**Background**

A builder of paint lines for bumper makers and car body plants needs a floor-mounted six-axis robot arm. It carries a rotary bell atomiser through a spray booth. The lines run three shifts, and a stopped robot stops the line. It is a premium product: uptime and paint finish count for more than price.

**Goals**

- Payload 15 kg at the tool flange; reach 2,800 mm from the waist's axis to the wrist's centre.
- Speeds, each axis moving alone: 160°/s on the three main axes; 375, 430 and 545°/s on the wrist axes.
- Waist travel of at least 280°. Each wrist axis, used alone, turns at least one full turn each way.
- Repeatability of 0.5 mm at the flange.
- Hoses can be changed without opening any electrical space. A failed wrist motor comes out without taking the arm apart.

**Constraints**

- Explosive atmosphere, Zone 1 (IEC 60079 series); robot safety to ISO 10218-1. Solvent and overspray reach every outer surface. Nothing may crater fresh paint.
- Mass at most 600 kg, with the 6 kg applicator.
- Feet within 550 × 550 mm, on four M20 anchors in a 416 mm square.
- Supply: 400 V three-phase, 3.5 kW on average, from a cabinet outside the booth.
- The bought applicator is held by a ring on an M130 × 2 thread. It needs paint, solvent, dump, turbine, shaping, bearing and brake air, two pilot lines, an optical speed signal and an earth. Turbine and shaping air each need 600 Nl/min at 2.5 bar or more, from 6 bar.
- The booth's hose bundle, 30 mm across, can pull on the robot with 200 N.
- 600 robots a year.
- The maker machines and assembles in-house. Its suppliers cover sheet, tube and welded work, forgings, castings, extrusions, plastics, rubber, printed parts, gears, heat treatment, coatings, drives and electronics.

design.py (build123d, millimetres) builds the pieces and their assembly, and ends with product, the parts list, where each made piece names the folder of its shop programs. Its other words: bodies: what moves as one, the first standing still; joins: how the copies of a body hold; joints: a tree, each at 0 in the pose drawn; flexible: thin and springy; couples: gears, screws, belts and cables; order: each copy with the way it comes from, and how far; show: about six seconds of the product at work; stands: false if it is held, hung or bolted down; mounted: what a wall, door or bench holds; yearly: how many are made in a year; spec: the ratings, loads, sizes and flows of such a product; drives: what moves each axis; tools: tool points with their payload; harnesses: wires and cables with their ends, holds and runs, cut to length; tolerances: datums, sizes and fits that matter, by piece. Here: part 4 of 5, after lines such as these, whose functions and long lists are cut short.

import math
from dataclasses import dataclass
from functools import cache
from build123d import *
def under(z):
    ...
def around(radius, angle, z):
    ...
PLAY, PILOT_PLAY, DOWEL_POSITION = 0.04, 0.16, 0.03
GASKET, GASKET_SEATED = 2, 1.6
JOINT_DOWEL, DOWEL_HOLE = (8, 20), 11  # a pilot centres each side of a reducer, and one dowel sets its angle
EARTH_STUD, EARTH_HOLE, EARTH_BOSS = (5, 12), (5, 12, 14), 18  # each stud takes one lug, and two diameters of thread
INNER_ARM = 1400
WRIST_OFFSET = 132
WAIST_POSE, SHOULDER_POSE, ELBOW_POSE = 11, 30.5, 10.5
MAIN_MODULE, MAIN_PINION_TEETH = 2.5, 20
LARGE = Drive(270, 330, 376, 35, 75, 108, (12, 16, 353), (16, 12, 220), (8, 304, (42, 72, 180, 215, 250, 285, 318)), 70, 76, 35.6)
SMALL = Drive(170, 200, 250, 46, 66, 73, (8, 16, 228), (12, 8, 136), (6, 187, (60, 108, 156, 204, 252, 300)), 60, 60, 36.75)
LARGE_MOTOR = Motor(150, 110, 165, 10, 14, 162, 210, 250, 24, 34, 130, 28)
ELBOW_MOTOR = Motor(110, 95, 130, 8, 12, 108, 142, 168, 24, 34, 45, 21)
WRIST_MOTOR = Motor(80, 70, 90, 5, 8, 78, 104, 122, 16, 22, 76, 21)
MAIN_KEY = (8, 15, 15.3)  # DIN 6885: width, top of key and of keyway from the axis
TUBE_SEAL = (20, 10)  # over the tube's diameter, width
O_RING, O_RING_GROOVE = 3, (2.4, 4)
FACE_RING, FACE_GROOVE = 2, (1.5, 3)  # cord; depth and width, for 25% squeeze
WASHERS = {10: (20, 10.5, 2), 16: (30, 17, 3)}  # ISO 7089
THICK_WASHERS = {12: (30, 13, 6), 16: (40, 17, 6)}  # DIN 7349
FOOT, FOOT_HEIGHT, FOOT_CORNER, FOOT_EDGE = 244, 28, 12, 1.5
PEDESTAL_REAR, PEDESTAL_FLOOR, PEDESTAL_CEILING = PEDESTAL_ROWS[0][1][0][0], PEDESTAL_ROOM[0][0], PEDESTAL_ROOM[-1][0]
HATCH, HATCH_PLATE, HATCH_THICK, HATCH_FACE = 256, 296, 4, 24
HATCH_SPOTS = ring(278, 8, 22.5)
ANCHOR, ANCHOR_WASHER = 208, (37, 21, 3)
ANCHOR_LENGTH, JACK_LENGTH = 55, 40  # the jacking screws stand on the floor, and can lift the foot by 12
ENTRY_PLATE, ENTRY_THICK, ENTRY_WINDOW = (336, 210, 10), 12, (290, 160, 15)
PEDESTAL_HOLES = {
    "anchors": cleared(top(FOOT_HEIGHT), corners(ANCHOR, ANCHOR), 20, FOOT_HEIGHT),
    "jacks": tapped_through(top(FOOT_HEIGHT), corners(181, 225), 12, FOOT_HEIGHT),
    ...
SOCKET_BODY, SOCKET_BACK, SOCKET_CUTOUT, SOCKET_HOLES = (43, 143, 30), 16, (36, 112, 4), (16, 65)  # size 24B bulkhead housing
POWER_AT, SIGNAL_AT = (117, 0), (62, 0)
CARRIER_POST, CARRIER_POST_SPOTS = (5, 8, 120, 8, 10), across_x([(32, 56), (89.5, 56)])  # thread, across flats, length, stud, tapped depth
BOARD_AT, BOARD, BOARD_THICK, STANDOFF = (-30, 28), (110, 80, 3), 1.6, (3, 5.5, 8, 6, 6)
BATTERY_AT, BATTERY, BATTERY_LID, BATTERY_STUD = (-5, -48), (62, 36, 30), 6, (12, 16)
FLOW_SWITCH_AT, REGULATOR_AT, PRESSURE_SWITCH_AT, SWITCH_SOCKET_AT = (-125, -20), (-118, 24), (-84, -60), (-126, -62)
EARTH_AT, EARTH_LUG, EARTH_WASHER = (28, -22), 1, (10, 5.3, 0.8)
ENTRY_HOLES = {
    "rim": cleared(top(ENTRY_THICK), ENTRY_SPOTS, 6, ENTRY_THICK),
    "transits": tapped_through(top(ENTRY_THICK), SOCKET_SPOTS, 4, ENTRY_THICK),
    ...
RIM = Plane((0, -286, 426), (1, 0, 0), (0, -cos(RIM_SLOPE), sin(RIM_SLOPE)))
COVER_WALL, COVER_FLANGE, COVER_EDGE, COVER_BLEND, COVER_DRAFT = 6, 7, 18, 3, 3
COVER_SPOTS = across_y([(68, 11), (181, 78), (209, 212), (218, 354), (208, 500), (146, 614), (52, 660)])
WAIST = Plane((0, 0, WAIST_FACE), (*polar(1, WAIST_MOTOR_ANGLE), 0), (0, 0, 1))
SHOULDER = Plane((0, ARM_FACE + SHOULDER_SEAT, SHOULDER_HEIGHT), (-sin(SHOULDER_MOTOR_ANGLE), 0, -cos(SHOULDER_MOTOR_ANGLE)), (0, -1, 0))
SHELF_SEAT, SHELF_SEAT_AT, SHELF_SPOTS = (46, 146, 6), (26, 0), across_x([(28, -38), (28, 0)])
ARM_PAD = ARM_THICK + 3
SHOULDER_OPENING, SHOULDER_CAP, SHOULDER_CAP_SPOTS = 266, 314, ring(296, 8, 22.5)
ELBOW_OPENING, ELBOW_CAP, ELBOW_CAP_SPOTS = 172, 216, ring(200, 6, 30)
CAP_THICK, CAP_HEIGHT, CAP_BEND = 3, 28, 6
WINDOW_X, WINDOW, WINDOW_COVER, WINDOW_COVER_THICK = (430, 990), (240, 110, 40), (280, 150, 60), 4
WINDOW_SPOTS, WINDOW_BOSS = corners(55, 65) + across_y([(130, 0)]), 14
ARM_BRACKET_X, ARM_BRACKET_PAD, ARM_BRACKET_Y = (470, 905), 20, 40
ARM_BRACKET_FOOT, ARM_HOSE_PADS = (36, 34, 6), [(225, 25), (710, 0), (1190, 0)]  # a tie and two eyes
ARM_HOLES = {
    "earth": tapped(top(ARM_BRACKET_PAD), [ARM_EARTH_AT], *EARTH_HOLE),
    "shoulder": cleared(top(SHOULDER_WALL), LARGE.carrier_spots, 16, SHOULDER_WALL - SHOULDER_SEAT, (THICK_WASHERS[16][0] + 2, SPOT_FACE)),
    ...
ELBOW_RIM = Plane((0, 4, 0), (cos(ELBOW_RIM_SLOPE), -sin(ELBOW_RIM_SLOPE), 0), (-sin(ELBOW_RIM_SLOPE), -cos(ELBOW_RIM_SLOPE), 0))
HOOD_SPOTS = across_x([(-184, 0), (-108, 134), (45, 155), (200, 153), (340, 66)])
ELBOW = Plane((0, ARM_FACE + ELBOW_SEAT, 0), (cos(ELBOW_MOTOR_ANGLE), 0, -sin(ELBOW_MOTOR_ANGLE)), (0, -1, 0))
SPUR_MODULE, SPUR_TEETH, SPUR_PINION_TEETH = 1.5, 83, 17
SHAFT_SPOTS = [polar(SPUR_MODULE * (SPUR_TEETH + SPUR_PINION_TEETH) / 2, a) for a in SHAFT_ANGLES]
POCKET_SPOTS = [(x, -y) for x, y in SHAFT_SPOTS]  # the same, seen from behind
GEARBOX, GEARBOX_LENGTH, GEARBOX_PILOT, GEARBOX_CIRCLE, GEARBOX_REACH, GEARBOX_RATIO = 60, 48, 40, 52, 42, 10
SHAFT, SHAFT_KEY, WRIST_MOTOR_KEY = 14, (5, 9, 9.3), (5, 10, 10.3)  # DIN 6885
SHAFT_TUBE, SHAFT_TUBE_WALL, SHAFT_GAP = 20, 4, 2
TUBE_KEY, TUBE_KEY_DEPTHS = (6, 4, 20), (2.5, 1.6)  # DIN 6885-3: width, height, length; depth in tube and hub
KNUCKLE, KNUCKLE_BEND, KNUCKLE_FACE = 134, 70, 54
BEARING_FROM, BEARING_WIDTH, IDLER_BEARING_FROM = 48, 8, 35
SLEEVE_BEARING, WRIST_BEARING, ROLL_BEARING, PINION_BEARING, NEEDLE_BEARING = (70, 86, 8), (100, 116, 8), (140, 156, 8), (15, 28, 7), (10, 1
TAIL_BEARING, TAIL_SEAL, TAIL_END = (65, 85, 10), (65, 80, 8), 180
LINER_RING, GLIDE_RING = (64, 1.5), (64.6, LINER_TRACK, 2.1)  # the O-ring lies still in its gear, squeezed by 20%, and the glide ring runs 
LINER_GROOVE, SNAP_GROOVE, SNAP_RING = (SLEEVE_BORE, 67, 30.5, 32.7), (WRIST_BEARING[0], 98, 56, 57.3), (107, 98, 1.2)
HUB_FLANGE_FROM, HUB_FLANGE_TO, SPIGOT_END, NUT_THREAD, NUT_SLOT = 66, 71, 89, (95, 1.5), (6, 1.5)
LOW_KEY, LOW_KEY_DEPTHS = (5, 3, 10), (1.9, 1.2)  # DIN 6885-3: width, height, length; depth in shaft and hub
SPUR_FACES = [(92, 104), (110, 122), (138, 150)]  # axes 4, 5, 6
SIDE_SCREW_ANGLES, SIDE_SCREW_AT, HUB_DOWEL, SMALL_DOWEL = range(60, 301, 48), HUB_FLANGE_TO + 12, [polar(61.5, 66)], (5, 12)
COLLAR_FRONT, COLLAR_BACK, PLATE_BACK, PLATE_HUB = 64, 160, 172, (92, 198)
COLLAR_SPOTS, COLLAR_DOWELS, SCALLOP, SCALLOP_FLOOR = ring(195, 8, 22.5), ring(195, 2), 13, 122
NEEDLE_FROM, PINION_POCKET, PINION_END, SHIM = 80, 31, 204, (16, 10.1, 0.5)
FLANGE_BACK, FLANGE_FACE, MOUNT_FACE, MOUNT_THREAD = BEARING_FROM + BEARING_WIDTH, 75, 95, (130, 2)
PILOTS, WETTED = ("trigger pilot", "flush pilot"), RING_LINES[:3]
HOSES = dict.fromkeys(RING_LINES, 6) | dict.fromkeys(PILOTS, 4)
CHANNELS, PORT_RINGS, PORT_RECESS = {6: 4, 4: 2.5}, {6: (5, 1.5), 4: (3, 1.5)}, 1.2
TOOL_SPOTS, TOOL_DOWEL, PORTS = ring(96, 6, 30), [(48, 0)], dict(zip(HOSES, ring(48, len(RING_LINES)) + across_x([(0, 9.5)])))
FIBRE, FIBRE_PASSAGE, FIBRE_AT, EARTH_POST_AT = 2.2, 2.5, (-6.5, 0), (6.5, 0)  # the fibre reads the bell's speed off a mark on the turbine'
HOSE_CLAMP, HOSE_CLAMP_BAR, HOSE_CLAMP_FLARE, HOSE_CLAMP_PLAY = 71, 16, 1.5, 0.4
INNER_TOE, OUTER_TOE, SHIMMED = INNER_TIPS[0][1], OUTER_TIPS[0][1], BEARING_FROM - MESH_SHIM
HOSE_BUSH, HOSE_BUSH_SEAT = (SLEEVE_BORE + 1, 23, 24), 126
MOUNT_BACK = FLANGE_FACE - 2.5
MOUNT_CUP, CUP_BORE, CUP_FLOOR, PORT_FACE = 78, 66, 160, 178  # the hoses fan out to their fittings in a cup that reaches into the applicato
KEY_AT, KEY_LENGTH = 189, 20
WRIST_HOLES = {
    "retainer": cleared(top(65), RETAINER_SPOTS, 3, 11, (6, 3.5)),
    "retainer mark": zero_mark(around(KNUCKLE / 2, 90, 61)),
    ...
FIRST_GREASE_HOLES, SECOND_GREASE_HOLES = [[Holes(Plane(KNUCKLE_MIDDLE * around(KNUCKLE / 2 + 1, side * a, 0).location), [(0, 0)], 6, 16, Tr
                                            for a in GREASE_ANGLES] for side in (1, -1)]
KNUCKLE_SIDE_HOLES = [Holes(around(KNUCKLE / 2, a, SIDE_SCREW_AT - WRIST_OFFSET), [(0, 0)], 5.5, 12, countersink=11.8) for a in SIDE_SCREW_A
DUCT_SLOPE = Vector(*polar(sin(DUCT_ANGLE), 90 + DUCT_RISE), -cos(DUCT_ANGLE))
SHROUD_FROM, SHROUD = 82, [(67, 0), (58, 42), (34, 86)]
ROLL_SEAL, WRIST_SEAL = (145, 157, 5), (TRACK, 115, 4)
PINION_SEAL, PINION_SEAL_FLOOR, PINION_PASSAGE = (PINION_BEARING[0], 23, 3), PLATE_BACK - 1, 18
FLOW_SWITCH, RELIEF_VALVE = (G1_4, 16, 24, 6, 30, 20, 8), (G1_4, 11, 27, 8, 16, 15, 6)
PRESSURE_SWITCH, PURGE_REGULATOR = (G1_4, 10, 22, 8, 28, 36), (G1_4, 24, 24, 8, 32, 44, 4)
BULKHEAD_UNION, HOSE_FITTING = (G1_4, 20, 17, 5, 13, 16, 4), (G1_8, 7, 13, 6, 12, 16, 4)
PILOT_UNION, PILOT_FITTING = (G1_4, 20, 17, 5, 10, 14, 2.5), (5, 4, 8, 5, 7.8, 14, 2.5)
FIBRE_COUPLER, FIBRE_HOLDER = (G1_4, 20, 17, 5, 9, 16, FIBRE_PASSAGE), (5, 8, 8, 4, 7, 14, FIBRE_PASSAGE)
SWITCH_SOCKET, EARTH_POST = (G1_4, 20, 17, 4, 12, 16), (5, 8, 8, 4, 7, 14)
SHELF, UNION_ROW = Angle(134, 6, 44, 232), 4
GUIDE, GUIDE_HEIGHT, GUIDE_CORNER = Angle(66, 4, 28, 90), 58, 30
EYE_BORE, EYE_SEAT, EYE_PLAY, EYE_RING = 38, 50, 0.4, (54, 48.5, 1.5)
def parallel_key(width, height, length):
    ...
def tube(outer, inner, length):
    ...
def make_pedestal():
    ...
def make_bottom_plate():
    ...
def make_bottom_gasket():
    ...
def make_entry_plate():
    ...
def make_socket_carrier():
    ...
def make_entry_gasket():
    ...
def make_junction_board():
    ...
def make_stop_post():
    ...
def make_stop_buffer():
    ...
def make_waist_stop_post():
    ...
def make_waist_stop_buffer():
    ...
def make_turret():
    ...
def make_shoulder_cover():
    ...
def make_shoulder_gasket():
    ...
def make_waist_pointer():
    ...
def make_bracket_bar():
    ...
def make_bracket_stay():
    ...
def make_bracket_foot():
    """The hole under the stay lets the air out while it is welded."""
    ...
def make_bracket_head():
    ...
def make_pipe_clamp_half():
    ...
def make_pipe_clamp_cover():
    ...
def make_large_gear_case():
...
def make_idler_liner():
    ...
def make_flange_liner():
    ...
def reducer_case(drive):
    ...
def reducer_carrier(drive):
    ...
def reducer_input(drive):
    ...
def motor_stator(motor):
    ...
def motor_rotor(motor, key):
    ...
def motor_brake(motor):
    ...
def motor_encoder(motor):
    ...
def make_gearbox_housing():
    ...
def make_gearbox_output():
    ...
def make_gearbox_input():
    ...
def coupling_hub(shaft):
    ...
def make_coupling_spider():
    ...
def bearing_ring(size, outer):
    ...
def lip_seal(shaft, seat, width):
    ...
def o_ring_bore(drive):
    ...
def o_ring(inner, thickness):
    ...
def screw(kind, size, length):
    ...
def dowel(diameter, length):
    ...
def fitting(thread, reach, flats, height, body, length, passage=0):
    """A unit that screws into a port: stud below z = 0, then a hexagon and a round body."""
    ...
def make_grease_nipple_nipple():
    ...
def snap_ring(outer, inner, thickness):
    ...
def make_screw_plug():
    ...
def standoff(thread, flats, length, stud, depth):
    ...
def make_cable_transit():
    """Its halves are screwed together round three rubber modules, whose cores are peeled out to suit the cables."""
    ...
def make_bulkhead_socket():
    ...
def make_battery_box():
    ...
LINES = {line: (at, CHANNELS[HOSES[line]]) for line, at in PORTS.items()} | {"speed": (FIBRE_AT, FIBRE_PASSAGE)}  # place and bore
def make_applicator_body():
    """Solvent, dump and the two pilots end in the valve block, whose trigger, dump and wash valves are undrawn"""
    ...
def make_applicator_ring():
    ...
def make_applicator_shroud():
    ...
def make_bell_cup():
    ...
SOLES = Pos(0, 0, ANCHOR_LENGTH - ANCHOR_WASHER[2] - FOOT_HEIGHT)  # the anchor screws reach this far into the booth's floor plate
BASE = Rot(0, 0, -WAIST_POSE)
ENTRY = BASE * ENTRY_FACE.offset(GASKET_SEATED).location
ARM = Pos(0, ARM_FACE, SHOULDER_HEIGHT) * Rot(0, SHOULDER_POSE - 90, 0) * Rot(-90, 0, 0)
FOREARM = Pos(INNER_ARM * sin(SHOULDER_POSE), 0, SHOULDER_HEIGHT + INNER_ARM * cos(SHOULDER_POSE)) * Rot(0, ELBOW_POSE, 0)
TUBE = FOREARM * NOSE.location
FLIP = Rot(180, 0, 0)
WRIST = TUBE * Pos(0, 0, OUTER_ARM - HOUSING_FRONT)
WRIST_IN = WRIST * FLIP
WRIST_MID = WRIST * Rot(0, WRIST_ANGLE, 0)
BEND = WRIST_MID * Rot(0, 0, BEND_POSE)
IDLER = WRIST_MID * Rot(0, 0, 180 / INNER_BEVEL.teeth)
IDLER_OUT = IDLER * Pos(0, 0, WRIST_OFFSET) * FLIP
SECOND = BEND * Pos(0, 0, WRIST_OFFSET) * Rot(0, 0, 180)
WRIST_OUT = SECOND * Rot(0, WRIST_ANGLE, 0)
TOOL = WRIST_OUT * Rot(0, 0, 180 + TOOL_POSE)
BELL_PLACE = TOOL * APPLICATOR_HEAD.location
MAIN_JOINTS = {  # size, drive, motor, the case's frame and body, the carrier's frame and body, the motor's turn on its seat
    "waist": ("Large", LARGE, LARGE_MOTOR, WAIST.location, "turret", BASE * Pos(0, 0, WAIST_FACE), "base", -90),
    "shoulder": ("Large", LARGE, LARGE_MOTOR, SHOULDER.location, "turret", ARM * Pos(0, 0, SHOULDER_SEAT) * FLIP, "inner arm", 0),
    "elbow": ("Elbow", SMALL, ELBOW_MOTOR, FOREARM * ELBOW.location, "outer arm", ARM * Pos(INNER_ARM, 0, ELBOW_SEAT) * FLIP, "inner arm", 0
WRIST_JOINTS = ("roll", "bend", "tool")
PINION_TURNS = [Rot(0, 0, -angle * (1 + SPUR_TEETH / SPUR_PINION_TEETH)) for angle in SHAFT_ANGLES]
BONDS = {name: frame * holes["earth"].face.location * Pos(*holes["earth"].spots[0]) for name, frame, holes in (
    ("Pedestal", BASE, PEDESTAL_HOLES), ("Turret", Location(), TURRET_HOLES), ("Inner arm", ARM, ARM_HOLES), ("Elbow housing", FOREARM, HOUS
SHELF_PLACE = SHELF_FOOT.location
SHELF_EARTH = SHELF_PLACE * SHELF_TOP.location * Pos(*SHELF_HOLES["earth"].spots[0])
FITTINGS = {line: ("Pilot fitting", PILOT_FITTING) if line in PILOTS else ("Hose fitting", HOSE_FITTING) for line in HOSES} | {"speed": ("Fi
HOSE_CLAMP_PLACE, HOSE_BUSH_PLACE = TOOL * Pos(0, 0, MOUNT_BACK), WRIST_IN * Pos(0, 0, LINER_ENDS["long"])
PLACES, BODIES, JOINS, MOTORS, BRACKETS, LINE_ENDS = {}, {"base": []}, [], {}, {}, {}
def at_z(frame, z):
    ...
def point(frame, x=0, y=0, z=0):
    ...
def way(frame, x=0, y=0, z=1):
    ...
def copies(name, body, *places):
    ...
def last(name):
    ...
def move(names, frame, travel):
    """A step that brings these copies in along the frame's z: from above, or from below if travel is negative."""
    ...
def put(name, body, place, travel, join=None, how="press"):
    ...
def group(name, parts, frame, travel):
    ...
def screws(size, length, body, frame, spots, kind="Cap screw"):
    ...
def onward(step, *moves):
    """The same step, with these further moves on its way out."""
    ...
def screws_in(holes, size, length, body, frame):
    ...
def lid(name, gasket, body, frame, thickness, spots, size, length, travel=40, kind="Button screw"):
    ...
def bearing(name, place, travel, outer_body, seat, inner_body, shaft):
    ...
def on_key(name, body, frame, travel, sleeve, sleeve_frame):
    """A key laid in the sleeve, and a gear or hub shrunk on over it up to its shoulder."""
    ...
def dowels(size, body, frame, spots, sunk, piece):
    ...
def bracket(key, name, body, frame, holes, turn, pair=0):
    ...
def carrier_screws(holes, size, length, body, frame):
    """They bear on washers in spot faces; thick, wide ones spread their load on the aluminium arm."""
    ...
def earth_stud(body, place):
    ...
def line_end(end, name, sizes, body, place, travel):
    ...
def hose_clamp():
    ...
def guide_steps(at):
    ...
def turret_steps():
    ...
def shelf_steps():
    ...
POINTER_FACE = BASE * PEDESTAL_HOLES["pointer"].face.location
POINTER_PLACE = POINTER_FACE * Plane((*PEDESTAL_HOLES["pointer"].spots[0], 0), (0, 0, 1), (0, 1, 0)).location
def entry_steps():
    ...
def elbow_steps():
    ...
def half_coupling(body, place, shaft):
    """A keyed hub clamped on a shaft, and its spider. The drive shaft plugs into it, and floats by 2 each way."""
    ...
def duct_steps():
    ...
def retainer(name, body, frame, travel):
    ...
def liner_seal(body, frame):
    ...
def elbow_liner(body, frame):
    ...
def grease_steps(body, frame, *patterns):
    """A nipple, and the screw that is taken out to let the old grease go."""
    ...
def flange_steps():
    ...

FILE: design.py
def bend_hub_steps():
    body = "second knuckle"
    idler = [put("Idler sleeve", "idler", IDLER_OUT, 10), put("Idler liner", "idler", IDLER_OUT, -70, "Idler sleeve"), *liner_seal("idler", IDLER_OUT),
             bearing("Sleeve bearing", at_z(IDLER_OUT, IDLER_BEARING_FROM), 70, body, "Outer bevel-1", "idler", "Idler sleeve-1")]
    return [put("Outer bevel", body, BEND, 10), put("Large mesh shim", body, at_z(BEND, SHIMMED), 60),
            bearing("Wrist bearing", at_z(WRIST_MID, BEARING_FROM), 60, "first knuckle", "First knuckle-1", body, "Outer bevel-1"),
            *retainer("bend retainer", "first knuckle", WRIST_MID, 50),
            *on_key("Bend hub", body, BEND, 50, "Outer bevel", BEND), put("Ring nut", body, BEND, 15),
            *dowels(SMALL_DOWEL, body, at_z(BEND, HUB_FLANGE_TO), HUB_DOWEL, HUB_FLANGE_TO - HUB_FLANGE_FROM, "Bend hub"),
            *group("idler", idler, IDLER, 70), bearing("Sleeve bearing", at_z(IDLER, BEARING_FROM), -30, body, "Outer bevel-1", "idler", "Idler sleeve-1"),
            *on_key("Inner bevel", "idler", IDLER, -25, "Idler sleeve", IDLER_OUT), *liner_seal("idler", IDLER)]


def sleeve_steps():
    inner = [put("Tool sleeve", "tool sleeve", WRIST_IN, 10), put("Hose bush", "tool sleeve", HOSE_BUSH_PLACE, -110, "Tool sleeve"),
             put("Long liner", "tool sleeve", WRIST_IN, -110, "Tool sleeve"), *liner_seal("tool sleeve", WRIST_IN),
             put("Small mesh shim", "tool sleeve", at_z(WRIST_IN, SHIMMED), 140),
             bearing("Sleeve bearing", at_z(WRIST_IN, BEARING_FROM), 140, "bend sleeve", "Bend sleeve-1", "tool sleeve", "Tool sleeve-1")]
    return [put("Bend sleeve", "bend sleeve", WRIST_IN, 10),
            bearing("Wrist bearing", at_z(WRIST_IN, BEARING_FROM), 90, "first knuckle", "First knuckle-1", "bend sleeve", "Bend sleeve-1"),
            put("Retaining ring", "bend sleeve", at_z(WRIST_IN, SNAP_GROOVE[2]), 80),
            *group("tool sleeve", inner, WRIST_IN, -160), *elbow_liner("first knuckle", WRIST)]


def wrist_steps():
    body, arm = "first knuckle", "outer arm"
    fitted = [put("First knuckle", body, WRIST, 10), *group("bend sleeve", sleeve_steps(), WRIST_IN, 110), put("Roll hub", body, WRIST_IN, 130),
              *group("roll retainer", [put("Roll retainer", arm, WRIST_IN, 10), put("Roll seal", arm, at_z(WRIST_IN, 55), -10, "Roll retainer")], WRIST_IN, 130),
              bearing("Roll bearing", at_z(WRIST_IN, COLLAR_FRONT), 120, arm, "Wrist housing-1", body, "Roll hub-1"),
              put("Roll clamp ring", body, WRIST_IN, 110), screws_in(WRIST_HOLES["roll clamp"], 4, 30, body, WRIST_IN),
              put("Roll gear", body, WRIST_IN, 110), screws_in(WRIST_HOLES["roll gear"], 4, 40, body, WRIST_IN),
              *on_key("Bend gear", "bend sleeve", WRIST_IN, 70, "Bend sleeve", WRIST_IN),
              bearing("Sleeve bearing", at_z(WRIST_IN, SPUR_FACES[1][1]), 60, "bend sleeve", "Bend sleeve-1", "tool sleeve", "Tool sleeve-1"),
              *on_key("Tool gear", "tool sleeve", WRIST_IN, 55, "Tool sleeve", WRIST_IN),
              bearing("Tail bearing", at_z(WRIST_IN, COLLAR_BACK), 30, arm, "Bearing plate-1", "tool sleeve", "Tool sleeve-1"),
              put("Wrist housing", arm, WRIST_IN, 120), {**screws_in(WRIST_HOLES["roll retainer"], 4, 12, arm, WRIST_IN), "travel": 170},
              *grease_steps(arm, WRIST_IN, WRIST_HOLES["collar grease"]), *grease_steps(body, WRIST, *FIRST_GREASE_HOLES)]
    plate, couplings = [put("Bearing plate", arm, WRIST_IN, 10), put("Tail seal", arm, at_z(WRIST_IN, TAIL_END) * FLIP, 30, "Bearing plate")], []
    for joint, at, turn in zip(WRIST_JOINTS, POCKET_SPOTS, PINION_TURNS):
        pinion, shaft, place = joint.capitalize() + " pinion", joint + " shaft", WRIST_IN * Pos(*at) * turn
        needles = put("Needle bearing cup", arm, at_z(place, NEEDLE_FROM), 90, "Wrist housing")
        needles["put"] += copies("Needle cage", shaft, at_z(place, NEEDLE_FROM))
        fitted += [needles, put("Pinion shim", shaft, at_z(place, NEEDLE_FROM + NEEDLE_BEARING[2]), 80), put(pinion, shaft, place, 90),
                   bearing("Pinion bearing", at_z(place, COLLAR_BACK), 50, arm, "Bearing plate-1", shaft, pinion + "-1")]
        plate.append(put("Pinion seal", arm, at_z(place, PINION_SEAL_FLOOR) * FLIP, 20, "Bearing plate"))
        couplings += [put("Parallel key", shaft, place * around(SHAFT_KEY[1] - SHAFT_KEY[0], 0, KEY_AT).location, 8, pinion),
                      *half_coupling(shaft, at_z(place, PLATE_BACK + SHAFT_GAP), last(pinion))]
    return fitted + [*dowels((6, 28), arm, at_z(WRIST_IN, COLLAR_BACK), COLLAR_DOWELS, 8, "Wrist housing"), *group("bearing plate", plate, WRIST_IN, 50), *couplings]


def knuckle_steps():
    body = "second knuckle"
    return [*group("bend hub", bend_hub_steps(), WRIST_MID, 40), screws_in(WRIST_HOLES["retainer"], 3, 14, "first knuckle", WRIST_MID),
            *elbow_liner(body, SECOND), put("Second knuckle", body, SECOND, 110),
            *[screws(5, 20, body, at_z(SECOND * holes.face.location, -0.3), holes.spots, "Countersunk screw") for holes in KNUCKLE_SIDE_HOLES],
            *group("flange", flange_steps(), WRIST_OUT, 40), screws_in(WRIST_HOLES["retainer"], 3, 14, body, WRIST_OUT),
            *grease_steps(body, SECOND, *SECOND_GREASE_HOLES)]


def mount_steps():
    floor, depth = (lambda at: TOOL * Pos(*at, CUP_FLOOR) * FLIP), CUP_FLOOR - MOUNT_BACK + 10
    seals = {line: "Port O-ring" if line in WETTED else "Pilot O-ring" if line in PILOTS else "Air O-ring" for line in HOSES}
    return [put("Applicator mount", "flange", TOOL, 10), put("Earth post", "flange", floor(EARTH_POST_AT), depth),
            *[line_end(line, *FITTINGS[line], "flange", floor(at), depth) for line, (at, _) in LINES.items()],
            *[put(seal, "flange", TOOL * Pos(*PORTS[line], PORT_FACE - PORT_RECESS / 2), 10) for line, seal in seals.items()],
            *dowels((6, 28), "flange", at_z(TOOL, MOUNT_FACE), TOOL_DOWEL, 10, "Applicator mount"), *hose_clamp()]


FOOT_TOP = at_z(BASE, FOOT_HEIGHT)
ORDER = [
    {"put": copies("Pedestal", "base", BASE)},
    screws(12, JACK_LENGTH, "base", at_z(BASE, JACK_LENGTH), PEDESTAL_HOLES["jacks"].spots),
    move(copies("Waist pointer", "base", POINTER_PLACE), POINTER_FACE, 20),
    *group("turret", turret_steps(), BASE, 100),
    *carrier_screws(PEDESTAL_HOLES["carrier"], 16, 55, "base", BASE),
    *[{**step, "travel": PEDESTAL_CEILING} for step in bracket("base", "Long cable bracket", "base", BASE, PEDESTAL_HOLES["bracket"], -90)],
    *[{**step, "travel": PEDESTAL_CEILING} for step in earth_stud("base", BONDS["Pedestal"])],
    *[onward(put(name, "base", FOOT_TOP * Pos(*at, z), ANCHOR_LENGTH + 2), way(BASE, 0, 1.5 * at[1], 0))
      for at in PEDESTAL_HOLES["anchors"].spots for name, z in (("Anchor washer", 0), ("Anchor screw", ANCHOR_WASHER[2]))],
    put("Inner arm", "inner arm", ARM, 40), *carrier_screws(ARM_HOLES["shoulder"], 16, 55, "inner arm", ARM), *earth_stud("inner arm", BONDS["Inner arm"]),
    *[onward(step, way(ARM, WINDOW_X[k] - ARM_BRACKET_X[k], 0, 0), way(ARM, z=ARM_PAD)) for k, key in enumerate(("arm root", "arm tip"))
      for step in bracket(key, "Short cable bracket", "inner arm", ARM, ARM_HOLES["brackets"], 90, k)],
    *group("elbow", elbow_steps(), ARM, -80), *carrier_screws(ARM_HOLES["elbow"], 12, 40, "inner arm", ARM),
    put("Entry gasket", "base", at_z(ENTRY, -(GASKET + GASKET_SEATED) / 2), 20), *group("entry", entry_steps(), ENTRY, CARRIER_POST[2] + 30),
    screws_in(ENTRY_HOLES["rim"], 6, 25, "base", ENTRY),
    *lid("Bottom plate", "Bottom gasket", "base", BASE * under(HATCH_FACE).location, HATCH_THICK, HATCH_SPOTS, 6, 16, 12),
    *group("wrist", wrist_steps(), WRIST, 60), {**screws(6, 65, "outer arm", WRIST_IN * under(SCALLOP_FLOOR).location, COLLAR_SPOTS), "travel": 290},
    *duct_steps(), *knuckle_steps(),
    *dowels((6, 16), "flange", at_z(TOOL, FLANGE_FACE), TOOL_DOWEL, 8, "Tool flange"),
    *lid("Shoulder cap", "Shoulder cap gasket", "inner arm", at_z(ARM, ARM_PAD), CAP_THICK, SHOULDER_CAP_SPOTS, 6, 16),
    *lid("Elbow cap", "Elbow cap gasket", "inner arm", ARM * Pos(INNER_ARM, 0, ARM_PAD), CAP_THICK, ELBOW_CAP_SPOTS, 6, 16),
    *[step for x in WINDOW_X for step in lid("Window cover", "Window gasket", "inner arm", ARM * Pos(x, 0, ARM_PAD), WINDOW_COVER_THICK, WINDOW_SPOTS, 6, 16)],
    *lid("Shoulder cover", "Shoulder gasket", "turret", RIM.location, COVER_FLANGE, COVER_SPOTS, 6, 20, 300),
    *lid("Elbow cover", "Elbow gasket", "outer arm", FOREARM * ELBOW_RIM.location, COVER_FLANGE, HOOD_SPOTS, 5, 16, 220),
    *group("union bracket", shelf_steps(), SHELF_PLACE, 40), screws(8, 20, "turret", at_z(SHELF_PLACE, SHELF.thick), SHELF_SPOTS),
    *bracket("hose root", "Short cable bracket", "inner arm", ARM, ARM_HOLES["hose tie"], 90), *[step for at in ARM_HOSE_PADS[1:] for step in guide_steps(at)],
    *group("mount", mount_steps(), TOOL, 40), screws_in(WRIST_HOLES["mount"], 6, 20, "flange", TOOL),
    move([*copies("Applicator body", "flange", TOOL), *copies("Applicator ring", "flange", TOOL),
          *copies("Applicator shroud", "flange", BELL_PLACE), *copies("Bell cup", "bell", BELL_PLACE)], TOOL, 60)]


def on(body, word):
    """The copy on that body whose name has this word."""
    return next(name for name in BODIES[body] if word in name)


def hinge(name, parent, body, frame, limits=None):
    return {"name": name, "type": "hinge", "on": parent, "moves": body, "at": point(frame), "axis": way(frame), **({"range": limits} if limits else {})}


def couple(follows, drive, ratio, first, second, **more):
    return {"follows": follows, "drive": drive, "ratio": ratio, "between": [first, second], **more}


ELBOW_BEND, WRIST_RANGE = 90 + ELBOW_POSE - SHOULDER_POSE, [-540, 540]
# The ranges are the controller's. The buffers are met at 164 each way from the pedestal's front by the waist, and at 143 from upright by the shoulder.
# The elbow meets its buffer just past each end, and must squeeze it by 14 before the wrist can reach the turret.
JOINTS = [
    hinge("waist", "base", "turret", at_z(WAIST.location, LARGE.length / 2), [-160 - WAIST_POSE, 160 - WAIST_POSE]),
    hinge("shoulder", "turret", "inner arm", at_z(SHOULDER.location, LARGE.length / 2), [SHOULDER_POSE - 140, SHOULDER_POSE + 140]),
    hinge("elbow", "inner arm", "outer arm", at_z(FOREARM * ELBOW.location, SMALL.length / 2), [ELBOW_BEND - 165.3, ELBOW_BEND + 164.7]),
    hinge("roll", "outer arm", "first knuckle", at_z(WRIST, -COLLAR_FRONT - BEARING_WIDTH / 2), WRIST_RANGE),
    hinge("bend", "first knuckle", "second knuckle", at_z(WRIST_MID, KNUCKLE_FACE), WRIST_RANGE),
    hinge("tool", "second knuckle", "flange", at_z(WRIST_OUT, KNUCKLE_FACE), WRIST_RANGE),
    hinge("bell", "flange", "bell", at_z(BELL_PLACE, SHROUD[1][1])),
    hinge("bend sleeve", "first knuckle", "bend sleeve", at_z(WRIST, -KNUCKLE_FACE), WRIST_RANGE),
    hinge("idler", "second knuckle", "idler", at_z(WRIST_MID, WRIST_OFFSET / 2), WRIST_RANGE),
    hinge("tool sleeve", "bend sleeve", "tool sleeve", at_z(WRIST, -KNUCKLE_FACE), WRIST_RANGE)]
SPUR_RATIO = -SPUR_TEETH / SPUR_PINION_TEETH
COUPLES = [
    couple("bend sleeve", "bend", 1, "Bend sleeve-1", "Outer bevel-1"),
    couple("idler", "tool", 1, "Idler sleeve-1", "Tool bevel-1"),
    couple("tool sleeve", "idler", 1, "Tool sleeve-1", "Inner bevel-1"),
    couple("roll shaft", "roll", SPUR_RATIO, "Roll pinion-1", "Roll gear-1"),
    couple("bend shaft", "bend sleeve", SPUR_RATIO, "Bend pinion-1", "Bend gear-1"),
    couple("tool shaft", "tool sleeve", SPUR_RATIO, "Tool pinion-1", "Tool gear-1")]
for joint, (size, drive, _, frame, body, _, _, _) in MAIN_JOINTS.items():
    number = 2 if joint == "shoulder" else 1
    JOINTS += [hinge(joint + " input", body, joint + " input", at_z(frame, drive.length - 20)), hinge(joint + " rotor", body, joint + " rotor", MOTORS[joint])]
    COUPLES += [couple(joint + " input", joint, -drive.ratio if joint == "shoulder" else drive.ratio,
                       f"{size} reducer input-{number}", f"{size} reducer carrier-{number}", unit=True),
                couple(joint + " rotor", joint + " input", -drive.teeth / MAIN_PINION_TEETH, on(joint + " rotor", "pinion"), on(joint + " input", "gear"))]
# The wrist is a differential: the shaft of axis 5 also turns with axis 4, and that of axis 6 with both. Each couple gives its own axis' share
for joint, at in zip(WRIST_JOINTS, SHAFT_SPOTS):
    JOINTS += [hinge(joint + " shaft", "outer arm", joint + " shaft", WRIST * Pos(*at, -NEEDLE_FROM - NEEDLE_BEARING[2] / 2)),
               hinge(joint + " rotor", "outer arm", joint + " rotor", MOTORS[joint] * FLIP)]
    COUPLES += [couple(joint + " rotor", joint + " shaft", GEARBOX_RATIO, on(joint + " rotor", "Gearbox"), on(joint + " shaft", "Gearbox"), unit=True)]


# ======== Wiring
# The cabinet is left out. Its rails and outputs, all cut by its stop circuit and by loss of purge pressure:
#   400 V from the fused six-axis amplifier, by the power socket and six cores to each motor: at stall torque 16 A rms to axes 1 and 2,
#   6 A to axis 3 and 2 A to 4, 5, 6; up to three times that while speeding up. The stretched arm with its payload draws 13.7 A at axis 2
#   24 V from the brake outputs, by two of each motor's cores: 1.2 A, 0.8 A and 0.4 A
#   5 V, 0.6 A, by the signal socket and the junction board to the encoders, each with a data pair to the amplifier's input
# The motors' cores are loose, fine-stranded and PTFE-insulated and the encoders' screened cables thin, to bear the twist in the joints; they are tied at mid travel.
# The 6 V battery backs the encoders through the board, with 30 uA each. Its box opens from outside, so the cells are changed with purge and 5 V on.
# The pressure and flow switches go to the purge unit's barriers by a blue socket of their own, over 50 from all other terminals.
# Air at 7 bar comes through the regulator and leaves the nozzle among the wrist's motors, purges the robot backward, and goes out by the flow switch.
# The purged rooms end at the elbow housing's bulkhead; there is nothing electric beyond it.
# The entry plate and each of the four large castings have an earth wire of their own from the power socket; one more goes from the turret to the applicator.
# Each encoder's screen has a pin at both ends. The board joins the screens to the entry plate, and they go on round their data pairs to the signal socket.
# Paint, solvent and air stay outside the purged rooms: from the union bracket along the inner arm's far side, and by the open duct through the wrist.
# The booth's hoses, which come through the hose bracket's clamp to the unions, are left out with its pumps and pilot valves.
# From the tie at the inner arm's root to the bush in the tool sleeve the bundle slides and turns freely in the eyes and the duct, so that 2.65 m share the wrist's twist.
# Any wrist axis at its end of 540 twists it by 205 degrees a metre, where the hoses bear 330. Axes that wind the same way add up: the controller keeps their sum within 850.

DATA_NETS = [[f"SD{axis}_{side}" for axis in range(1, 7)] for side in "AB"]
TRUNK_NETS = [net for supply, axes in (("VIN", (0, 1, 2)), ("GND", (3, 4, 5)))
              for net in (supply, supply, *[name for k in axes for name in (DATA_NETS[0][k], DATA_NETS[1][k], "SCREEN")])]


def encoder_nets(axis):
    return ["+5V", "GND", DATA_NETS[0][axis - 1], DATA_NETS[1][axis - 1], "VBAT", "GND", "SCREEN"]


SOCKET_TERMINALS, EARTH_WIRE = CARRIER_POST[2] + SOCKET_BACK, "4 mm2 flex PTFE 600 V green-yellow"
HOSE_TIES = ("shelf", "hose root")
TAILS = {6: 71, 4: 67, FIBRE: 67}  # from the wrist's clamp to each size of fitting
INLET_TAILS = (155, 155, 164)  # from each row of unions to the first tie
BUNDLES = {"base": 22, "turret": 22, "shoulder": 17, "arm root": 17, "arm tip": 17, "elbow": 17, "shelf": 26, "hose root": 26}  # diameter at each tie
AXES = {  # motor, its plug, its cores in mm2, amps, the brake's amps
    "waist": (LARGE_MOTOR, "M23 6", 4, 16, 1.2), "shoulder": (LARGE_MOTOR, "M23 6", 4, 16, 1.2),
    "elbow": (ELBOW_MOTOR, "M17 6", 1.5, 6, 0.8), **{joint: (WRIST_MOTOR, "M17 6", 0.5, 2, 0.4) for joint in WRIST_JOINTS}}
MOTOR_WAYS = {  # the tie that the cables leave, then free length and way of the motor's cores and of the encoder cable
    "waist": ("turret", (540, [(20, -295, 565), (115, -275, 665), (175, -170, 705)]), (415, [(20, -270, 555), (100, -245, 630), (155, -175, 655)])),
    "shoulder": ("turret", (260, [(-10, -295, 590)]), (205, [(-20, -270, 578)])),
    "elbow": ("elbow", (210, [(20, -112, 22), (80, -105, 10)]), (240, [(20, -108, 28), (100, -100, 10)])),
    "roll": ("elbow", (245, [(0, -82, 58), (65, -55, 103)]), (245, [(5, -88, 55), (75, -72, 100)])),
    "bend": ("elbow", (360, [(2, -102, 52), (12, -10, 108), (70, 60, 118)]), (335, [(6, -98, 50), (22, -10, 102), (80, 45, 110)])),
    "tool": ("elbow", (220, [(15, -102, 24), (85, -104, 6), (125, -97, -22)]), (250, [(15, -108, 18), (85, -112, -12), (122, -108, -48)]))}
BOND_WAYS = {  # the tie that the earth wire leaves, its free length, the frame, the way out of the lug, and the wire's way
    "Pedestal": ("base", 260, BASE, (1, 0, 0), [(-10, -12, 90), (15, -55, 150), (5, -66, 210)]),
    "Turret": ("turret", 305, Location(), (1, 0, 0), [(-50, -268, 530), (-100, -275, 510), (-112, -225, 450), (-116, -202, 395)]),
    "Inner arm": ("arm root", 220, ARM, (1, 0, 0), [(545, 0, 72), (595, -18, 50), (570, -25, 26)]),
    "Elbow housing": ("elbow", 305, FOREARM, (0, 0, 1), [(-20, -100, 20), (-55, -90, 35), (-95, -10, 52), (-112, 55, 64)])}

ENTRY_LOOPS = {  # free length and way to the first tie; they let the entry plate be drawn out until its sockets are outside
    "power": (260, [(110, -5, -190), (75, -35, -205), (45, -55, -165), (15, -62, -135)]),
    "regulator": (330, [(-140, 25, -110), (-150, -25, -145), (-105, -72, -125), (-45, -70, -118)]),
    "board": (340, [(-60, 45, -70), (-110, 10, -105), (-85, -45, -100), (-25, -58, -115)])}


def led(frame, *points):
    return [point(frame, *p) for p in points]


def end_on(copy, by, frame, at, z, **more):
    return {"on": copy, "by": by, "at": point(frame, *at, z), "out": way(frame), "row": way(frame, y=1, z=0), **more}


def behind_plate(copy, by, at, depth, **more):
    return end_on(copy, by, ENTRY * Pos(*at) * FLIP, (0, 0), depth, **more)


def on_board(number):
    return {"board": "Junction board-1", "ref": f"J{number}"}


def tie(key):
    copy, place = BRACKETS[key]
    return {"tie": copy, "at": point(place, -BUNDLES[key] / 2), "along": way(place) if key in (*MAIN_JOINTS, "shelf") else way(place, y=1, z=0)}


def hose(start, end, size=6):
    return {"kind": "PTFE hose" if end in WETTED else "PU hose", "d": size, "from": start, "to": end}


def arm_harness():
    ends = {"power": behind_plate("Power socket-1", "ferrule", POWER_AT, SOCKET_TERMINALS, pitch=2.6),
            "earth": {"on": "Entry plate-1", "by": "ring M5", "at": point(ENTRY, *EARTH_AT), "out": way(ENTRY, y=-1, z=0), "row": way(ENTRY, z=-1)},
            "regulator": behind_plate("Purge regulator-1", "fitting", REGULATOR_AT, PURGE_REGULATOR[5]),
            "purge": end_on("Purge fitting-1", "fitting", PLACES["Purge fitting"][0], (0, 0), HOSE_FITTING[5])}
    loop = {key: [length, *led(ENTRY, *points), "base"] for key, (length, points) in ENTRY_LOOPS.items()}
    runs = [{"via": ["power", *loop["power"]], "cover": "ties"}, ["power", 310, *led(ENTRY, (100, -40, -135), (15, -60, -110), (5, -70, -30)), "earth"], ["regulator", *loop["regulator"]],
            {"via": ["base", 870, *led(BASE, (30, 0, 115), (25, 0, 195), (0, 0, 270), (0, 0, 410)), *led(Location(), (-18, -80, 515)), "turret"], "cover": "braid"},
            {"via": ["turret", 500, *led(Location(), (-30, -320, 580), (0, -348, 690), (10, -280, 790)), "shoulder"], "cover": "ties"},
            {"via": ["shoulder", 860, *led(ARM, (0, 0, -150), (-8, 0, 0), (45, 0, 78), (200, 0, 72)), "arm root"], "cover": "braid"},
            {"via": ["arm root", 440, "arm tip"], "cover": "ties"},
            {"via": ["arm tip", 748, *led(ARM * Pos(INNER_ARM, 0), (-150, 0, 80), (-35, 0, 92), (8, 0, 40), (0, 0, -85)), "elbow"], "cover": "braid"},
            ["elbow", 465, *led(FOREARM, (10, -110, 28), (55, -85, 38), (72, -20, 36), (125, 35, 18), (200, 70, -30)), "purge"]]
    cables = [hose("regulator", "purge")]
    wires = [["PE", "power.37", "earth.1", EARTH_WIRE]]
    for pin, (casting, (start, length, frame, out, points)) in enumerate(BOND_WAYS.items(), 38):
        lug, place = casting.lower() + " earth", BONDS[casting]
        ends[lug] = {"on": casting + "-1", "by": "ring M5", "at": point(place), "out": way(frame, *out), "row": way(place)}
        runs.append([start, length, *led(frame, *points), lug])
        wires.append(["PE", f"power.{pin}", lug + ".1", EARTH_WIRE])
    for axis, (joint, (motor, plug, area, amps, brake_amps)) in enumerate(AXES.items(), 1):
        stator = on(joint + " rotor", "motor rotor").replace("rotor", "stator")
        start, *ways = MOTOR_WAYS[joint]
        for name, by, at, (length, points) in zip((f"motor {axis}", f"encoder {axis}"), (plug, "M12 8"), motor.sockets, ways):
            ends[name] = end_on(stator, by, MOTORS[joint], at, motor.mouth, keyed="coded insert")
            via = [start, length, *led(FOREARM if start == "elbow" else Location(), *points), name]
            runs.append({"via": via, "cover": "braid"} if by == plug else via)
        ends[f"board {axis}"] = {**on_board(axis + 1), "keyed": "numbered sleeve"}
        runs.append([f"board {axis}", *loop["board"]])
        cores = [(f"U{axis}", area, "brown", amps), (f"V{axis}", area, "black", amps), (f"W{axis}", area, "grey", amps), ("PE", area, "green-yellow", 0),
                 (f"BRAKE{axis}", 0.5, "red", brake_amps), (f"BRAKE{axis}_RETURN", 0.5, "blue", brake_amps)]
        wires += [[net, f"power.{6 * axis - 6 + pin}", f"motor {axis}.{pin}", f"{size} mm2 flex PTFE 600 V {colour}", load] for pin, (net, size, colour, load) in enumerate(cores, 1)]
        signals = zip(encoder_nets(axis), ("red", "black", "green", "yellow", "orange", "grey", "white"), (0.1, 0.1, 0.02, 0.02, 30e-6, 30e-6, 0))
        cables.append({"kind": "7x0.08 screened robot cable, three twisted pairs and a drain wire", "d": 3.5, "from": f"board {axis}", "to": f"encoder {axis}",
                       "cores": [[net, str(pin), str(pin), colour, load] for pin, (net, colour, load) in enumerate(signals, 1)]})
    holds = {key: tie(key) for key in BRACKETS if key not in HOSE_TIES}
    return {"name": "Arm", "after": "@elbow", "ends": ends, "holds": holds, "runs": runs, "cables": cables, "wires": wires}


def paint_harness():
    ends = {"stud": {"on": "Union bracket-1", "by": "ring M5", "at": point(SHELF_EARTH), "out": way(SHELF_EARTH, x=1, z=0), "row": way(SHELF_EARTH)},
            "post": end_on("Earth post-1", "ferrule", PLACES["Earth post"][0], (0, 0), EARTH_POST[5])}
    front, inner, outer, mouth = duct_path()
    along_arm = led(at_z(ARM, ARM_PAD + GUIDE_HEIGHT), *ARM_HOSE_PADS[1:])
    runs = [["stud", 215, "shelf"], ["wrist", 63, "post"],
            {"via": ["shelf", 560, *led(ARM, (0, 0, 290)), "hose root"], "cover": "grey spiral"},
            {"via": ["hose root", 2650, *along_arm, *led(FOREARM, (40, 316, 10), (350, 316, 60)), *led(TUBE, mouth, outer - DUCT_SLOPE * 40, inner + DUCT_SLOPE * 40, front), "sleeve"],
             "cover": "grey braid"},
            {"via": ["sleeve", 290, *led(WRIST, (0, 0, -30)), *led(WRIST_MID, (0, 0, 30), (0, 0, WRIST_OFFSET - 30)), "wrist"], "cover": "grey braid"}]
    ends |= {end: end_on(copy, "fitting", mouth, (0, 0), 0) for end, (copy, mouth) in LINE_ENDS.items()}
    for k, line in enumerate(LINES):
        runs += [[line + " inlet", INLET_TAILS[k // UNION_ROW], "shelf"], ["wrist", TAILS[HOSES.get(line, FIBRE)], line]]
    holds = {**{key: tie(key) for key in HOSE_TIES}, "sleeve": {"by": "Hose bush-1", "at": point(HOSE_BUSH_PLACE, z=HOSE_BUSH[2] / 2), "along": way(HOSE_BUSH_PLACE)},
             "wrist": {"by": "Hose clamp half-1", "at": point(HOSE_CLAMP_PLACE, z=HOSE_CLAMP_BAR / 2), "along": way(HOSE_CLAMP_PLACE), "after": "@mount"}}
    cables = [hose(line + " inlet", line, size) for line, size in HOSES.items()] + [{"kind": "plastic optical fibre", "d": FIBRE, "from": "speed inlet", "to": "speed"}]
    return {"name": "Paint", "after": last("Eye ring"), "ends": ends, "holds": holds, "runs": runs,
            "cables": cables, "wires": [["PE", "stud.1", "post.1", "2.5 mm2 flex green-yellow"]]}


def signal_harness():
    pins = list(enumerate(TRUNK_NETS, 1))
    pairs = [pins[TRUNK_NETS.index(net):][:3] for net in DATA_NETS[0]]
    return {"name": "Signal", "after": "Junction board-1",
            "ends": {"socket": behind_plate("Signal socket-1", "ferrule", SIGNAL_AT, SOCKET_TERMINALS, pitch=2.8), "board": on_board(1)},
            "runs": [{"via": ["socket", 225, *led(ENTRY, (50, 10, -145), (10, 36, -135), (6, 34, -80)), "board"], "cover": "ties"}],
            "wires": [[net, f"socket.{pin}", f"board.{pin}", "AWG24 red" if net == "VIN" else "AWG24 black", 0.3] for pin, net in pins if net in ("VIN", "GND")],
            "cables": [{"kind": "3x0.08 screened cable, a twisted pair and a drain wire", "d": 2.6, "from": "socket", "to": "board",
                        "cores": [[net, str(pin), str(pin), colour, 0.02] for (pin, net), colour in zip(pair, ("green", "yellow", "white"))]} for pair in pairs]}


def switch_harness(name, at, depth, aside):
    terminals = (SWITCH_SOCKET_AT[0] + aside, SWITCH_SOCKET_AT[1])
    return {"name": name, "after": "Junction board-1",
            "ends": {"switch": behind_plate(name + "-1", "lead", at, depth),
                     "socket": behind_plate("Switch socket-1", "ferrule", terminals, SWITCH_SOCKET[1] - ENTRY_THICK, pitch=4)},
            "runs": [{"via": ["switch", 90, "socket"], "cover": "blue sleeve"}],
            "wires": [[f"{name.split()[0].upper()}_{pin}", f"switch.{pin}", f"socket.{pin}", "AWG24 blue", 0.02] for pin in (1, 2)]}


HARNESSES = [
    arm_harness(), paint_harness(), signal_harness(),
    {"name": "Battery", "after": "Junction board-1",
     "ends": {"box": behind_plate("Battery box-1", "lead", BATTERY_AT, BATTERY_STUD[1] - ENTRY_THICK), "board": on_board(8)},
     "runs": [{"via": ["box", 100, *led(ENTRY, (-6, -25, -48)), "board"], "cover": "twisted"}],
     "wires": [["BAT", "box.1", "board.1", "AWG24 red", 0.02], ["GND", "box.2", "board.2", "AWG24 black", 0.02]]},
    switch_harness("Pressure switch", PRESSURE_SWITCH_AT, PRESSURE_SWITCH[5], 2),
    switch_harness("Flow switch", (FLOW_SWITCH_AT[0] + 5, FLOW_SWITCH_AT[1]), FLOW_SWITCH[1] - ENTRY_THICK, -2)]


def placed(name, piece):
    return [SOLES * place * piece for place in PLACES[name]]

if __name__ == "__main__":
    assembly = Compound(children=[
        *placed("Pedestal", make_pedestal()),  # Pedestal
        *placed("Waist stop post", make_waist_stop_post()),  # Waist stop post
        *placed("Waist stop buffer", make_waist_stop_buffer()),  # Waist stop buffer
        *placed("Stop post", make_stop_post()),  # Stop post
        *placed("Stop buffer", make_stop_buffer()),  # Stop buffer
        *placed("Bracket foot", make_bracket_foot()),  # Bracket foot
        *placed("Bracket bar", make_bracket_bar()),  # Bracket bar
        *placed("Bracket head", make_bracket_head()),  # Bracket head
        *placed("Bracket stay", make_bracket_stay()),  # Bracket stay
        *placed("Turret", make_turret()),  # Turret
        *placed("Large gear case", make_large_gear_case()),  # Large gear case
        *placed("Large case O-ring", o_ring(LARGE.ring_bore, FACE_RING)),  # Large case O-ring
        *placed("Large flange O-ring", o_ring(LARGE_MOTOR.ring_bore, FACE_RING)),  # Large flange O-ring
        *placed("Large tube seal", lip_seal(LARGE.tube, LARGE.tube + TUBE_SEAL[0], TUBE_SEAL[1])),  # Large tube seal
        *placed("Screw plug", make_screw_plug()),  # Screw plug
        *placed("Large reducer case", reducer_case(LARGE)),  # Large reducer case
        *placed("Large reducer carrier", reducer_carrier(LARGE)),  # Large reducer carrier
        *placed("Large reducer input", reducer_input(LARGE)),  # Large reducer input
        *placed("Large reducer O-ring", o_ring(o_ring_bore(LARGE), O_RING)),  # Large reducer O-ring
        *placed("Dowel 6x16", dowel(6, 16)),  # Dowel 6x16
        *placed("Dowel 8x20", dowel(*JOINT_DOWEL)),  # Dowel 8x20
        *placed("Large centre gear", make_large_centre_gear()),  # Large centre gear
        *placed("Large cable tube", make_large_cable_tube()),  # Large cable tube
        *placed("Large motor stator", motor_stator(LARGE_MOTOR)),  # Large motor stator
        *placed("Large motor brake", motor_brake(LARGE_MOTOR)),  # Large motor brake
        *placed("Large motor encoder", motor_encoder(LARGE_MOTOR)),  # Large motor encoder
        *placed("Large motor rotor", motor_rotor(LARGE_MOTOR, MAIN_KEY)),  # Large motor rotor
        *placed("Motor pinion", make_motor_pinion()),  # Motor pinion
        *placed("Long cable bracket", make_long_cable_bracket()),  # Long cable bracket
        *placed("Earth lock washer", tube(*EARTH_WASHER)),  # Earth lock washer
        *placed("Earth stud", screw("ISO4762", *EARTH_STUD)),  # Earth stud
        *placed("Relief valve", fitting(*RELIEF_VALVE)),  # Relief valve
        *placed("Waist pointer", make_waist_pointer()),  # Waist pointer
        *placed("Pipe clamp half", make_pipe_clamp_half()),  # Pipe clamp half
        *placed("Pipe clamp cover", make_pipe_clamp_cover()),  # Pipe clamp cover
        *placed("Inner arm", make_inner_arm()),  # Inner arm
        *placed("Washer M16", tube(*WASHERS[16])),  # Washer M16
        *placed("Thick washer M16", tube(*THICK_WASHERS[16])),  # Thick washer M16
        *placed("Short cable bracket", make_short_cable_bracket()),  # Short cable bracket
        *placed("Elbow housing", make_elbow_housing()),  # Elbow housing
        *placed("Purge nozzle", make_purge_nozzle()),  # Purge nozzle
        *placed("Purge fitting", fitting(*HOSE_FITTING)),  # Purge fitting
        *placed("Gearbox housing", make_gearbox_housing()),  # Gearbox housing
        *placed("Gearbox output", make_gearbox_output()),  # Gearbox output
        *placed("Gearbox input", make_gearbox_input()),  # Gearbox input
        *placed("Wrist motor stator", motor_stator(WRIST_MOTOR)),  # Wrist motor stator
        *placed("Wrist motor brake", motor_brake(WRIST_MOTOR)),  # Wrist motor brake
        *placed("Wrist motor encoder", motor_encoder(WRIST_MOTOR)),  # Wrist motor encoder
        *placed("Wrist motor rotor", motor_rotor(WRIST_MOTOR, WRIST_MOTOR_KEY)),  # Wrist motor rotor
        *placed("Elbow reducer case", reducer_case(SMALL)),  # Elbow reducer case
        *placed("Elbow reducer carrier", reducer_carrier(SMALL)),  # Elbow reducer carrier
        *placed("Elbow reducer input", reducer_input(SMALL)),  # Elbow reducer input
        *placed("Elbow reducer O-ring", o_ring(o_ring_bore(SMALL), O_RING)),  # Elbow reducer O-ring
        *placed("Elbow centre gear", make_elbow_centre_gear()),  # Elbow centre gear
        *placed("Elbow cable tube", make_elbow_cable_tube()),  # Elbow cable tube
        *placed("Elbow gear case", make_elbow_gear_case()),  # Elbow gear case
        *placed("Elbow case O-ring", o_ring(SMALL.ring_bore, FACE_RING)),  # Elbow case O-ring
        *placed("Elbow flange O-ring", o_ring(ELBOW_MOTOR.ring_bore, FACE_RING)),  # Elbow flange O-ring
        *placed("Elbow tube seal", lip_seal(SMALL.tube, SMALL.tube + TUBE_SEAL[0], TUBE_SEAL[1])),  # Elbow tube seal
        *placed("Elbow motor stator", motor_stator(ELBOW_MOTOR)),  # Elbow motor stator
        *placed("Elbow motor brake", motor_brake(ELBOW_MOTOR)),  # Elbow motor brake
        *placed("Elbow motor encoder", motor_encoder(ELBOW_MOTOR)),  # Elbow motor encoder
        *placed("Elbow motor rotor", motor_rotor(ELBOW_MOTOR, MAIN_KEY)),  # Elbow motor rotor
        *placed("Middle cable bracket", make_middle_cable_bracket()),  # Middle cable bracket
        *placed("Keyed hub", coupling_hub(SHAFT)),  # Keyed hub
        *placed("Coupling spider", make_coupling_spider()),  # Coupling spider
        *placed("Outer arm", make_outer_arm()),  # Outer arm
        *placed("Washer M10", tube(*WASHERS[10])),  # Washer M10
        *placed("Hose duct", make_hose_duct()),  # Hose duct
        *placed("Duct flange", make_duct_flange()),  # Duct flange
        *placed("Duct funnel", make_duct_funnel()),  # Duct funnel
        *placed("Hose clamp half", make_hose_clamp_half()),  # Hose clamp half
        *placed("Guide bracket", make_guide_bracket()),  # Guide bracket
        *placed("Hose eye", make_hose_eye()),  # Hose eye
        *placed("Eye ring", snap_ring(*EYE_RING)),  # Eye ring
        *placed("Duct bush", make_duct_bush()),  # Duct bush
        *placed("Shaft tube", make_shaft_tube()),  # Shaft tube
        *placed("Tube key", parallel_key(*TUBE_KEY)),  # Tube key
        *placed("Tube hub", coupling_hub(SHAFT_TUBE)),  # Tube hub
        *placed("Thick washer M12", tube(*THICK_WASHERS[12])),  # Thick washer M12
        *placed("First knuckle", make_first_knuckle()),  # First knuckle
        *placed("Bend sleeve", make_bend_sleeve()),  # Bend sleeve
        *placed("Wrist bearing outer ring", bearing_ring(WRIST_BEARING, outer=True)),  # Wrist bearing outer ring
        *placed("Wrist bearing inner ring", bearing_ring(WRIST_BEARING, outer=False)),  # Wrist bearing inner ring
        *placed("Outer bevel", make_outer_bevel()),  # Outer bevel
        *placed("Retaining ring", snap_ring(*SNAP_RING)),  # Retaining ring
        *placed("Low key", parallel_key(*LOW_KEY)),  # Low key
        *placed("Roll hub", make_roll_hub()),  # Roll hub
        *placed("Roll retainer", make_roll_retainer()),  # Roll retainer
        *placed("Roll seal", lip_seal(*ROLL_SEAL)),  # Roll seal
        *placed("Roll bearing outer ring", bearing_ring(ROLL_BEARING, outer=True)),  # Roll bearing outer ring
        *placed("Roll bearing inner ring", bearing_ring(ROLL_BEARING, outer=False)),  # Roll bearing inner ring
        *placed("Roll clamp ring", make_roll_clamp_ring()),  # Roll clamp ring
        *placed("Roll gear", make_roll_gear()),  # Roll gear
        *placed("Bend gear", make_bend_gear()),  # Bend gear
        *placed("Sleeve bearing outer ring", bearing_ring(SLEEVE_BEARING, outer=True)),  # Sleeve bearing outer ring
        *placed("Sleeve bearing inner ring", bearing_ring(SLEEVE_BEARING, outer=False)),  # Sleeve bearing inner ring
        *placed("Tool sleeve", make_tool_sleeve()),  # Tool sleeve
        *placed("Inner bevel", make_inner_bevel()),  # Inner bevel
        *placed("Tool gear", make_tool_gear()),  # Tool gear
        *placed("Hose bush", make_hose_bush()),  # Hose bush
        *placed("Long liner", make_long_liner()),  # Long liner
        *placed("Liner O-ring", o_ring(*LINER_RING)),  # Liner O-ring
        *placed("Liner glide ring", tube(*GLIDE_RING)),  # Liner glide ring
        *placed("Elbow liner", make_elbow_liner()),  # Elbow liner
        *placed("Liner collar", make_liner_collar()),  # Liner collar
        *placed("Small mesh shim", make_small_mesh_shim()),  # Small mesh shim
        *placed("Large mesh shim", make_large_mesh_shim()),  # Large mesh shim
        *placed("Tail bearing outer ring", bearing_ring(TAIL_BEARING, outer=True)),  # Tail bearing outer ring
        *placed("Tail bearing inner ring", bearing_ring(TAIL_BEARING, outer=False)),  # Tail bearing inner ring
        *placed("Wrist housing", make_wrist_housing()),  # Wrist housing
        *placed("Grease nipple", make_grease_nipple_nipple()),  # Grease nipple
        *placed("Needle bearing cup", tube(NEEDLE_BEARING[1], NEEDLE_BEARING[1] - 1, NEEDLE_BEARING[2])),  # Needle bearing cup
        *placed("Needle cage", tube(NEEDLE_BEARING[1] - 1 - PLAY, NEEDLE_BEARING[0] + PLAY, NEEDLE_BEARING[2])),  # Needle cage
        *placed("Pinion shim", tube(*SHIM)),  # Pinion shim
        *placed("Roll pinion", make_roll_pinion()),  # Roll pinion
        *placed("Pinion bearing outer ring", bearing_ring(PINION_BEARING, outer=True)),  # Pinion bearing outer ring
        *placed("Pinion bearing inner ring", bearing_ring(PINION_BEARING, outer=False)),  # Pinion bearing inner ring
        *placed("Parallel key", parallel_key(SHAFT_KEY[0], SHAFT_KEY[0], KEY_LENGTH)),  # Parallel key
        *placed("Bend pinion", make_bend_pinion()),  # Bend pinion
        *placed("Tool pinion", make_tool_pinion()),  # Tool pinion
        *placed("Dowel 6x28", dowel(6, 28)),  # Dowel 6x28
        *placed("Bearing plate", make_bearing_plate()),  # Bearing plate
        *placed("Tail seal", lip_seal(*TAIL_SEAL)),  # Tail seal
        *placed("Pinion seal", lip_seal(*PINION_SEAL)),  # Pinion seal
        *placed("Bend hub", make_bend_hub()),  # Bend hub
        *placed("Ring nut", make_ring_nut()),  # Ring nut
        *placed("Dowel 5x12", dowel(*SMALL_DOWEL)),  # Dowel 5x12
        *placed("Bearing retainer", make_bearing_retainer()),  # Bearing retainer
        *placed("Wrist seal", lip_seal(*WRIST_SEAL)),  # Wrist seal
        *placed("Idler sleeve", make_idler_sleeve()),  # Idler sleeve
        *placed("Idler liner", make_idler_liner()),  # Idler liner
        *placed("Second knuckle", make_second_knuckle()),  # Second knuckle
        *placed("Tool flange", make_tool_flange()),  # Tool flange
        *placed("Tool bevel", make_tool_bevel()),  # Tool bevel
        *placed("Flange liner", make_flange_liner()),  # Flange liner
        *placed("Applicator mount", make_applicator_mount()),  # Applicator mount
        *placed("Hose fitting", fitting(*HOSE_FITTING)),  # Hose fitting
        *placed("Earth post", fitting(*EARTH_POST)),  # Earth post
        *placed("Pilot fitting", fitting(*PILOT_FITTING)),  # Pilot fitting
        *placed("Fibre holder", fitting(*FIBRE_HOLDER)),  # Fibre holder
        *placed("Port O-ring", o_ring(*PORT_RINGS[6])),  # Port O-ring
        *placed("Air O-ring", o_ring(*PORT_RINGS[6])),  # Air O-ring
        *placed("Pilot O-ring", o_ring(*PORT_RINGS[4])),  # Pilot O-ring
        *placed("Entry gasket", make_entry_gasket()),  # Entry gasket
        *placed("Entry plate", make_entry_plate()),  # Entry plate
        *placed("Cable transit", make_cable_transit()),  # Cable transit
        *placed("Carrier post", standoff(*CARRIER_POST)),  # Carrier post
        *placed("Socket carrier", make_socket_carrier()),  # Socket carrier
        *placed("Power socket", make_bulkhead_socket()),  # Power socket
        *placed("Signal socket", make_bulkhead_socket()),  # Signal socket
        *placed("Flow switch", fitting(*FLOW_SWITCH)),  # Flow switch
        *placed("Switch socket", fitting(*SWITCH_SOCKET)),  # Switch socket
        *placed("Union bracket", make_union_bracket()),  # Union bracket
        *placed("Bulkhead union", fitting(*BULKHEAD_UNION)),  # Bulkhead union
        *placed("Pilot union", fitting(*PILOT_UNION)),  # Pilot union
        *placed("Fibre coupler", fitting(*FIBRE_COUPLER)),  # Fibre coupler
        *placed("Purge regulator", fitting(*PURGE_REGULATOR)),  # Purge regulator
        *placed("Pressure switch", fitting(*PRESSURE_SWITCH)),  # Pressure switch
        *placed("Battery box", make_battery_box()),  # Battery box
        *placed("Standoff", standoff(*STANDOFF)),  # Standoff
        *placed("Junction board", make_junction_board()),  # Junction board
        *placed("Bottom gasket", make_bottom_gasket()),  # Bottom gasket
        *placed("Bottom plate", make_bottom_plate()),  # Bottom plate
        *placed("Shoulder cap gasket", make_shoulder_cap_gasket()),  # Shoulder cap gasket
        *placed("Shoulder cap", make_shoulder_cap()),  # Shoulder cap
        *placed("Elbow cap gasket", make_elbow_cap_gasket()),  # Elbow cap gasket
        *placed("Elbow cap", make_elbow_cap()),  # Elbow cap
        *placed("Window gasket", make_window_gasket()),  # Window gasket
        *placed("Window cover", make_window_cover()),  # Window cover
        *placed("Shoulder gasket", make_shoulder_gasket()),  # Shoulder gasket
        *placed("Shoulder cover", make_shoulder_cover()),  # Shoulder cover
        *placed("Elbow gasket", make_elbow_gasket()),  # Elbow gasket
        *placed("Elbow cover", make_elbow_cover()),  # Elbow cover
        *placed("Applicator body", make_applicator_body()),  # Applicator body
        *placed("Applicator ring", make_applicator_ring()),  # Applicator ring
        *placed("Applicator shroud", make_applicator_shroud()),  # Applicator shroud
        *placed("Bell cup", make_bell_cup()),  # Bell cup
        *placed("Anchor washer", tube(*ANCHOR_WASHER)),  # Anchor washer
        *placed("Anchor screw", screw("ISO4762", 20, ANCHOR_LENGTH)),  # Anchor screw
        *placed("Button screw M5x16", screw("ISO7380", 5, 16)),  # Button screw M5x16
        *placed("Button screw M6x8", screw("ISO7380", 6, 8)),  # Button screw M6x8
        *placed("Button screw M6x16", screw("ISO7380", 6, 16)),  # Button screw M6x16
        *placed("Button screw M6x20", screw("ISO7380", 6, 20)),  # Button screw M6x20
        *placed("Button screw M8x16", screw("ISO7380", 8, 16)),  # Button screw M8x16
        *placed("Cap screw M3x6", screw("ISO4762", 3, 6)),  # Cap screw M3x6
        *placed("Cap screw M3x14", screw("ISO4762", 3, 14)),  # Cap screw M3x14
        *placed("Cap screw M4x10", screw("ISO4762", 4, 10)),  # Cap screw M4x10
        *placed("Cap screw M4x12", screw("ISO4762", 4, 12)),  # Cap screw M4x12
        *placed("Cap screw M4x20", screw("ISO4762", 4, 20)),  # Cap screw M4x20
        *placed("Cap screw M4x30", screw("ISO4762", 4, 30)),  # Cap screw M4x30
        *placed("Cap screw M4x40", screw("ISO4762", 4, 40)),  # Cap screw M4x40
        *placed("Cap screw M5x12", screw("ISO4762", 5, 12)),  # Cap screw M5x12
        *placed("Cap screw M5x16", screw("ISO4762", 5, 16)),  # Cap screw M5x16
        *placed("Cap screw M6x12", screw("ISO4762", 6, 12)),  # Cap screw M6x12
        *placed("Cap screw M6x20", screw("ISO4762", 6, 20)),  # Cap screw M6x20
        *placed("Cap screw M6x25", screw("ISO4762", 6, 25)),  # Cap screw M6x25
        *placed("Cap screw M6x50", screw("ISO4762", 6, 50)),  # Cap screw M6x50
        *placed("Cap screw M6x65", screw("ISO4762", 6, 65)),  # Cap screw M6x65
        *placed("Cap screw M8x16", screw("ISO4762", 8, 16)),  # Cap screw M8x16
        *placed("Cap screw M8x20", screw("ISO4762", 8, 20)),  # Cap screw M8x20
        *placed("Cap screw M8x25", screw("ISO4762", 8, 25)),  # Cap screw M8x25
        *placed("Cap screw M8x35", screw("ISO4762", 8, 35)),  # Cap screw M8x35
        *placed("Cap screw M10x30", screw("ISO4762", 10, 30)),  # Cap screw M10x30
        *placed("Cap screw M10x35", screw("ISO4762", 10, 35)),  # Cap screw M10x35
        *placed("Cap screw M12x40", screw("ISO4762", 12, 40)),  # Cap screw M12x40
        *placed("Cap screw M12x65", screw("ISO4762", 12, 65)),  # Cap screw M12x65
        *placed("Cap screw M16x55", screw("ISO4762", 16, 55)),  # Cap screw M16x55
        *placed("Countersunk screw M5x20", screw("ISO10642", 5, 20)),  # Countersunk screw M5x20
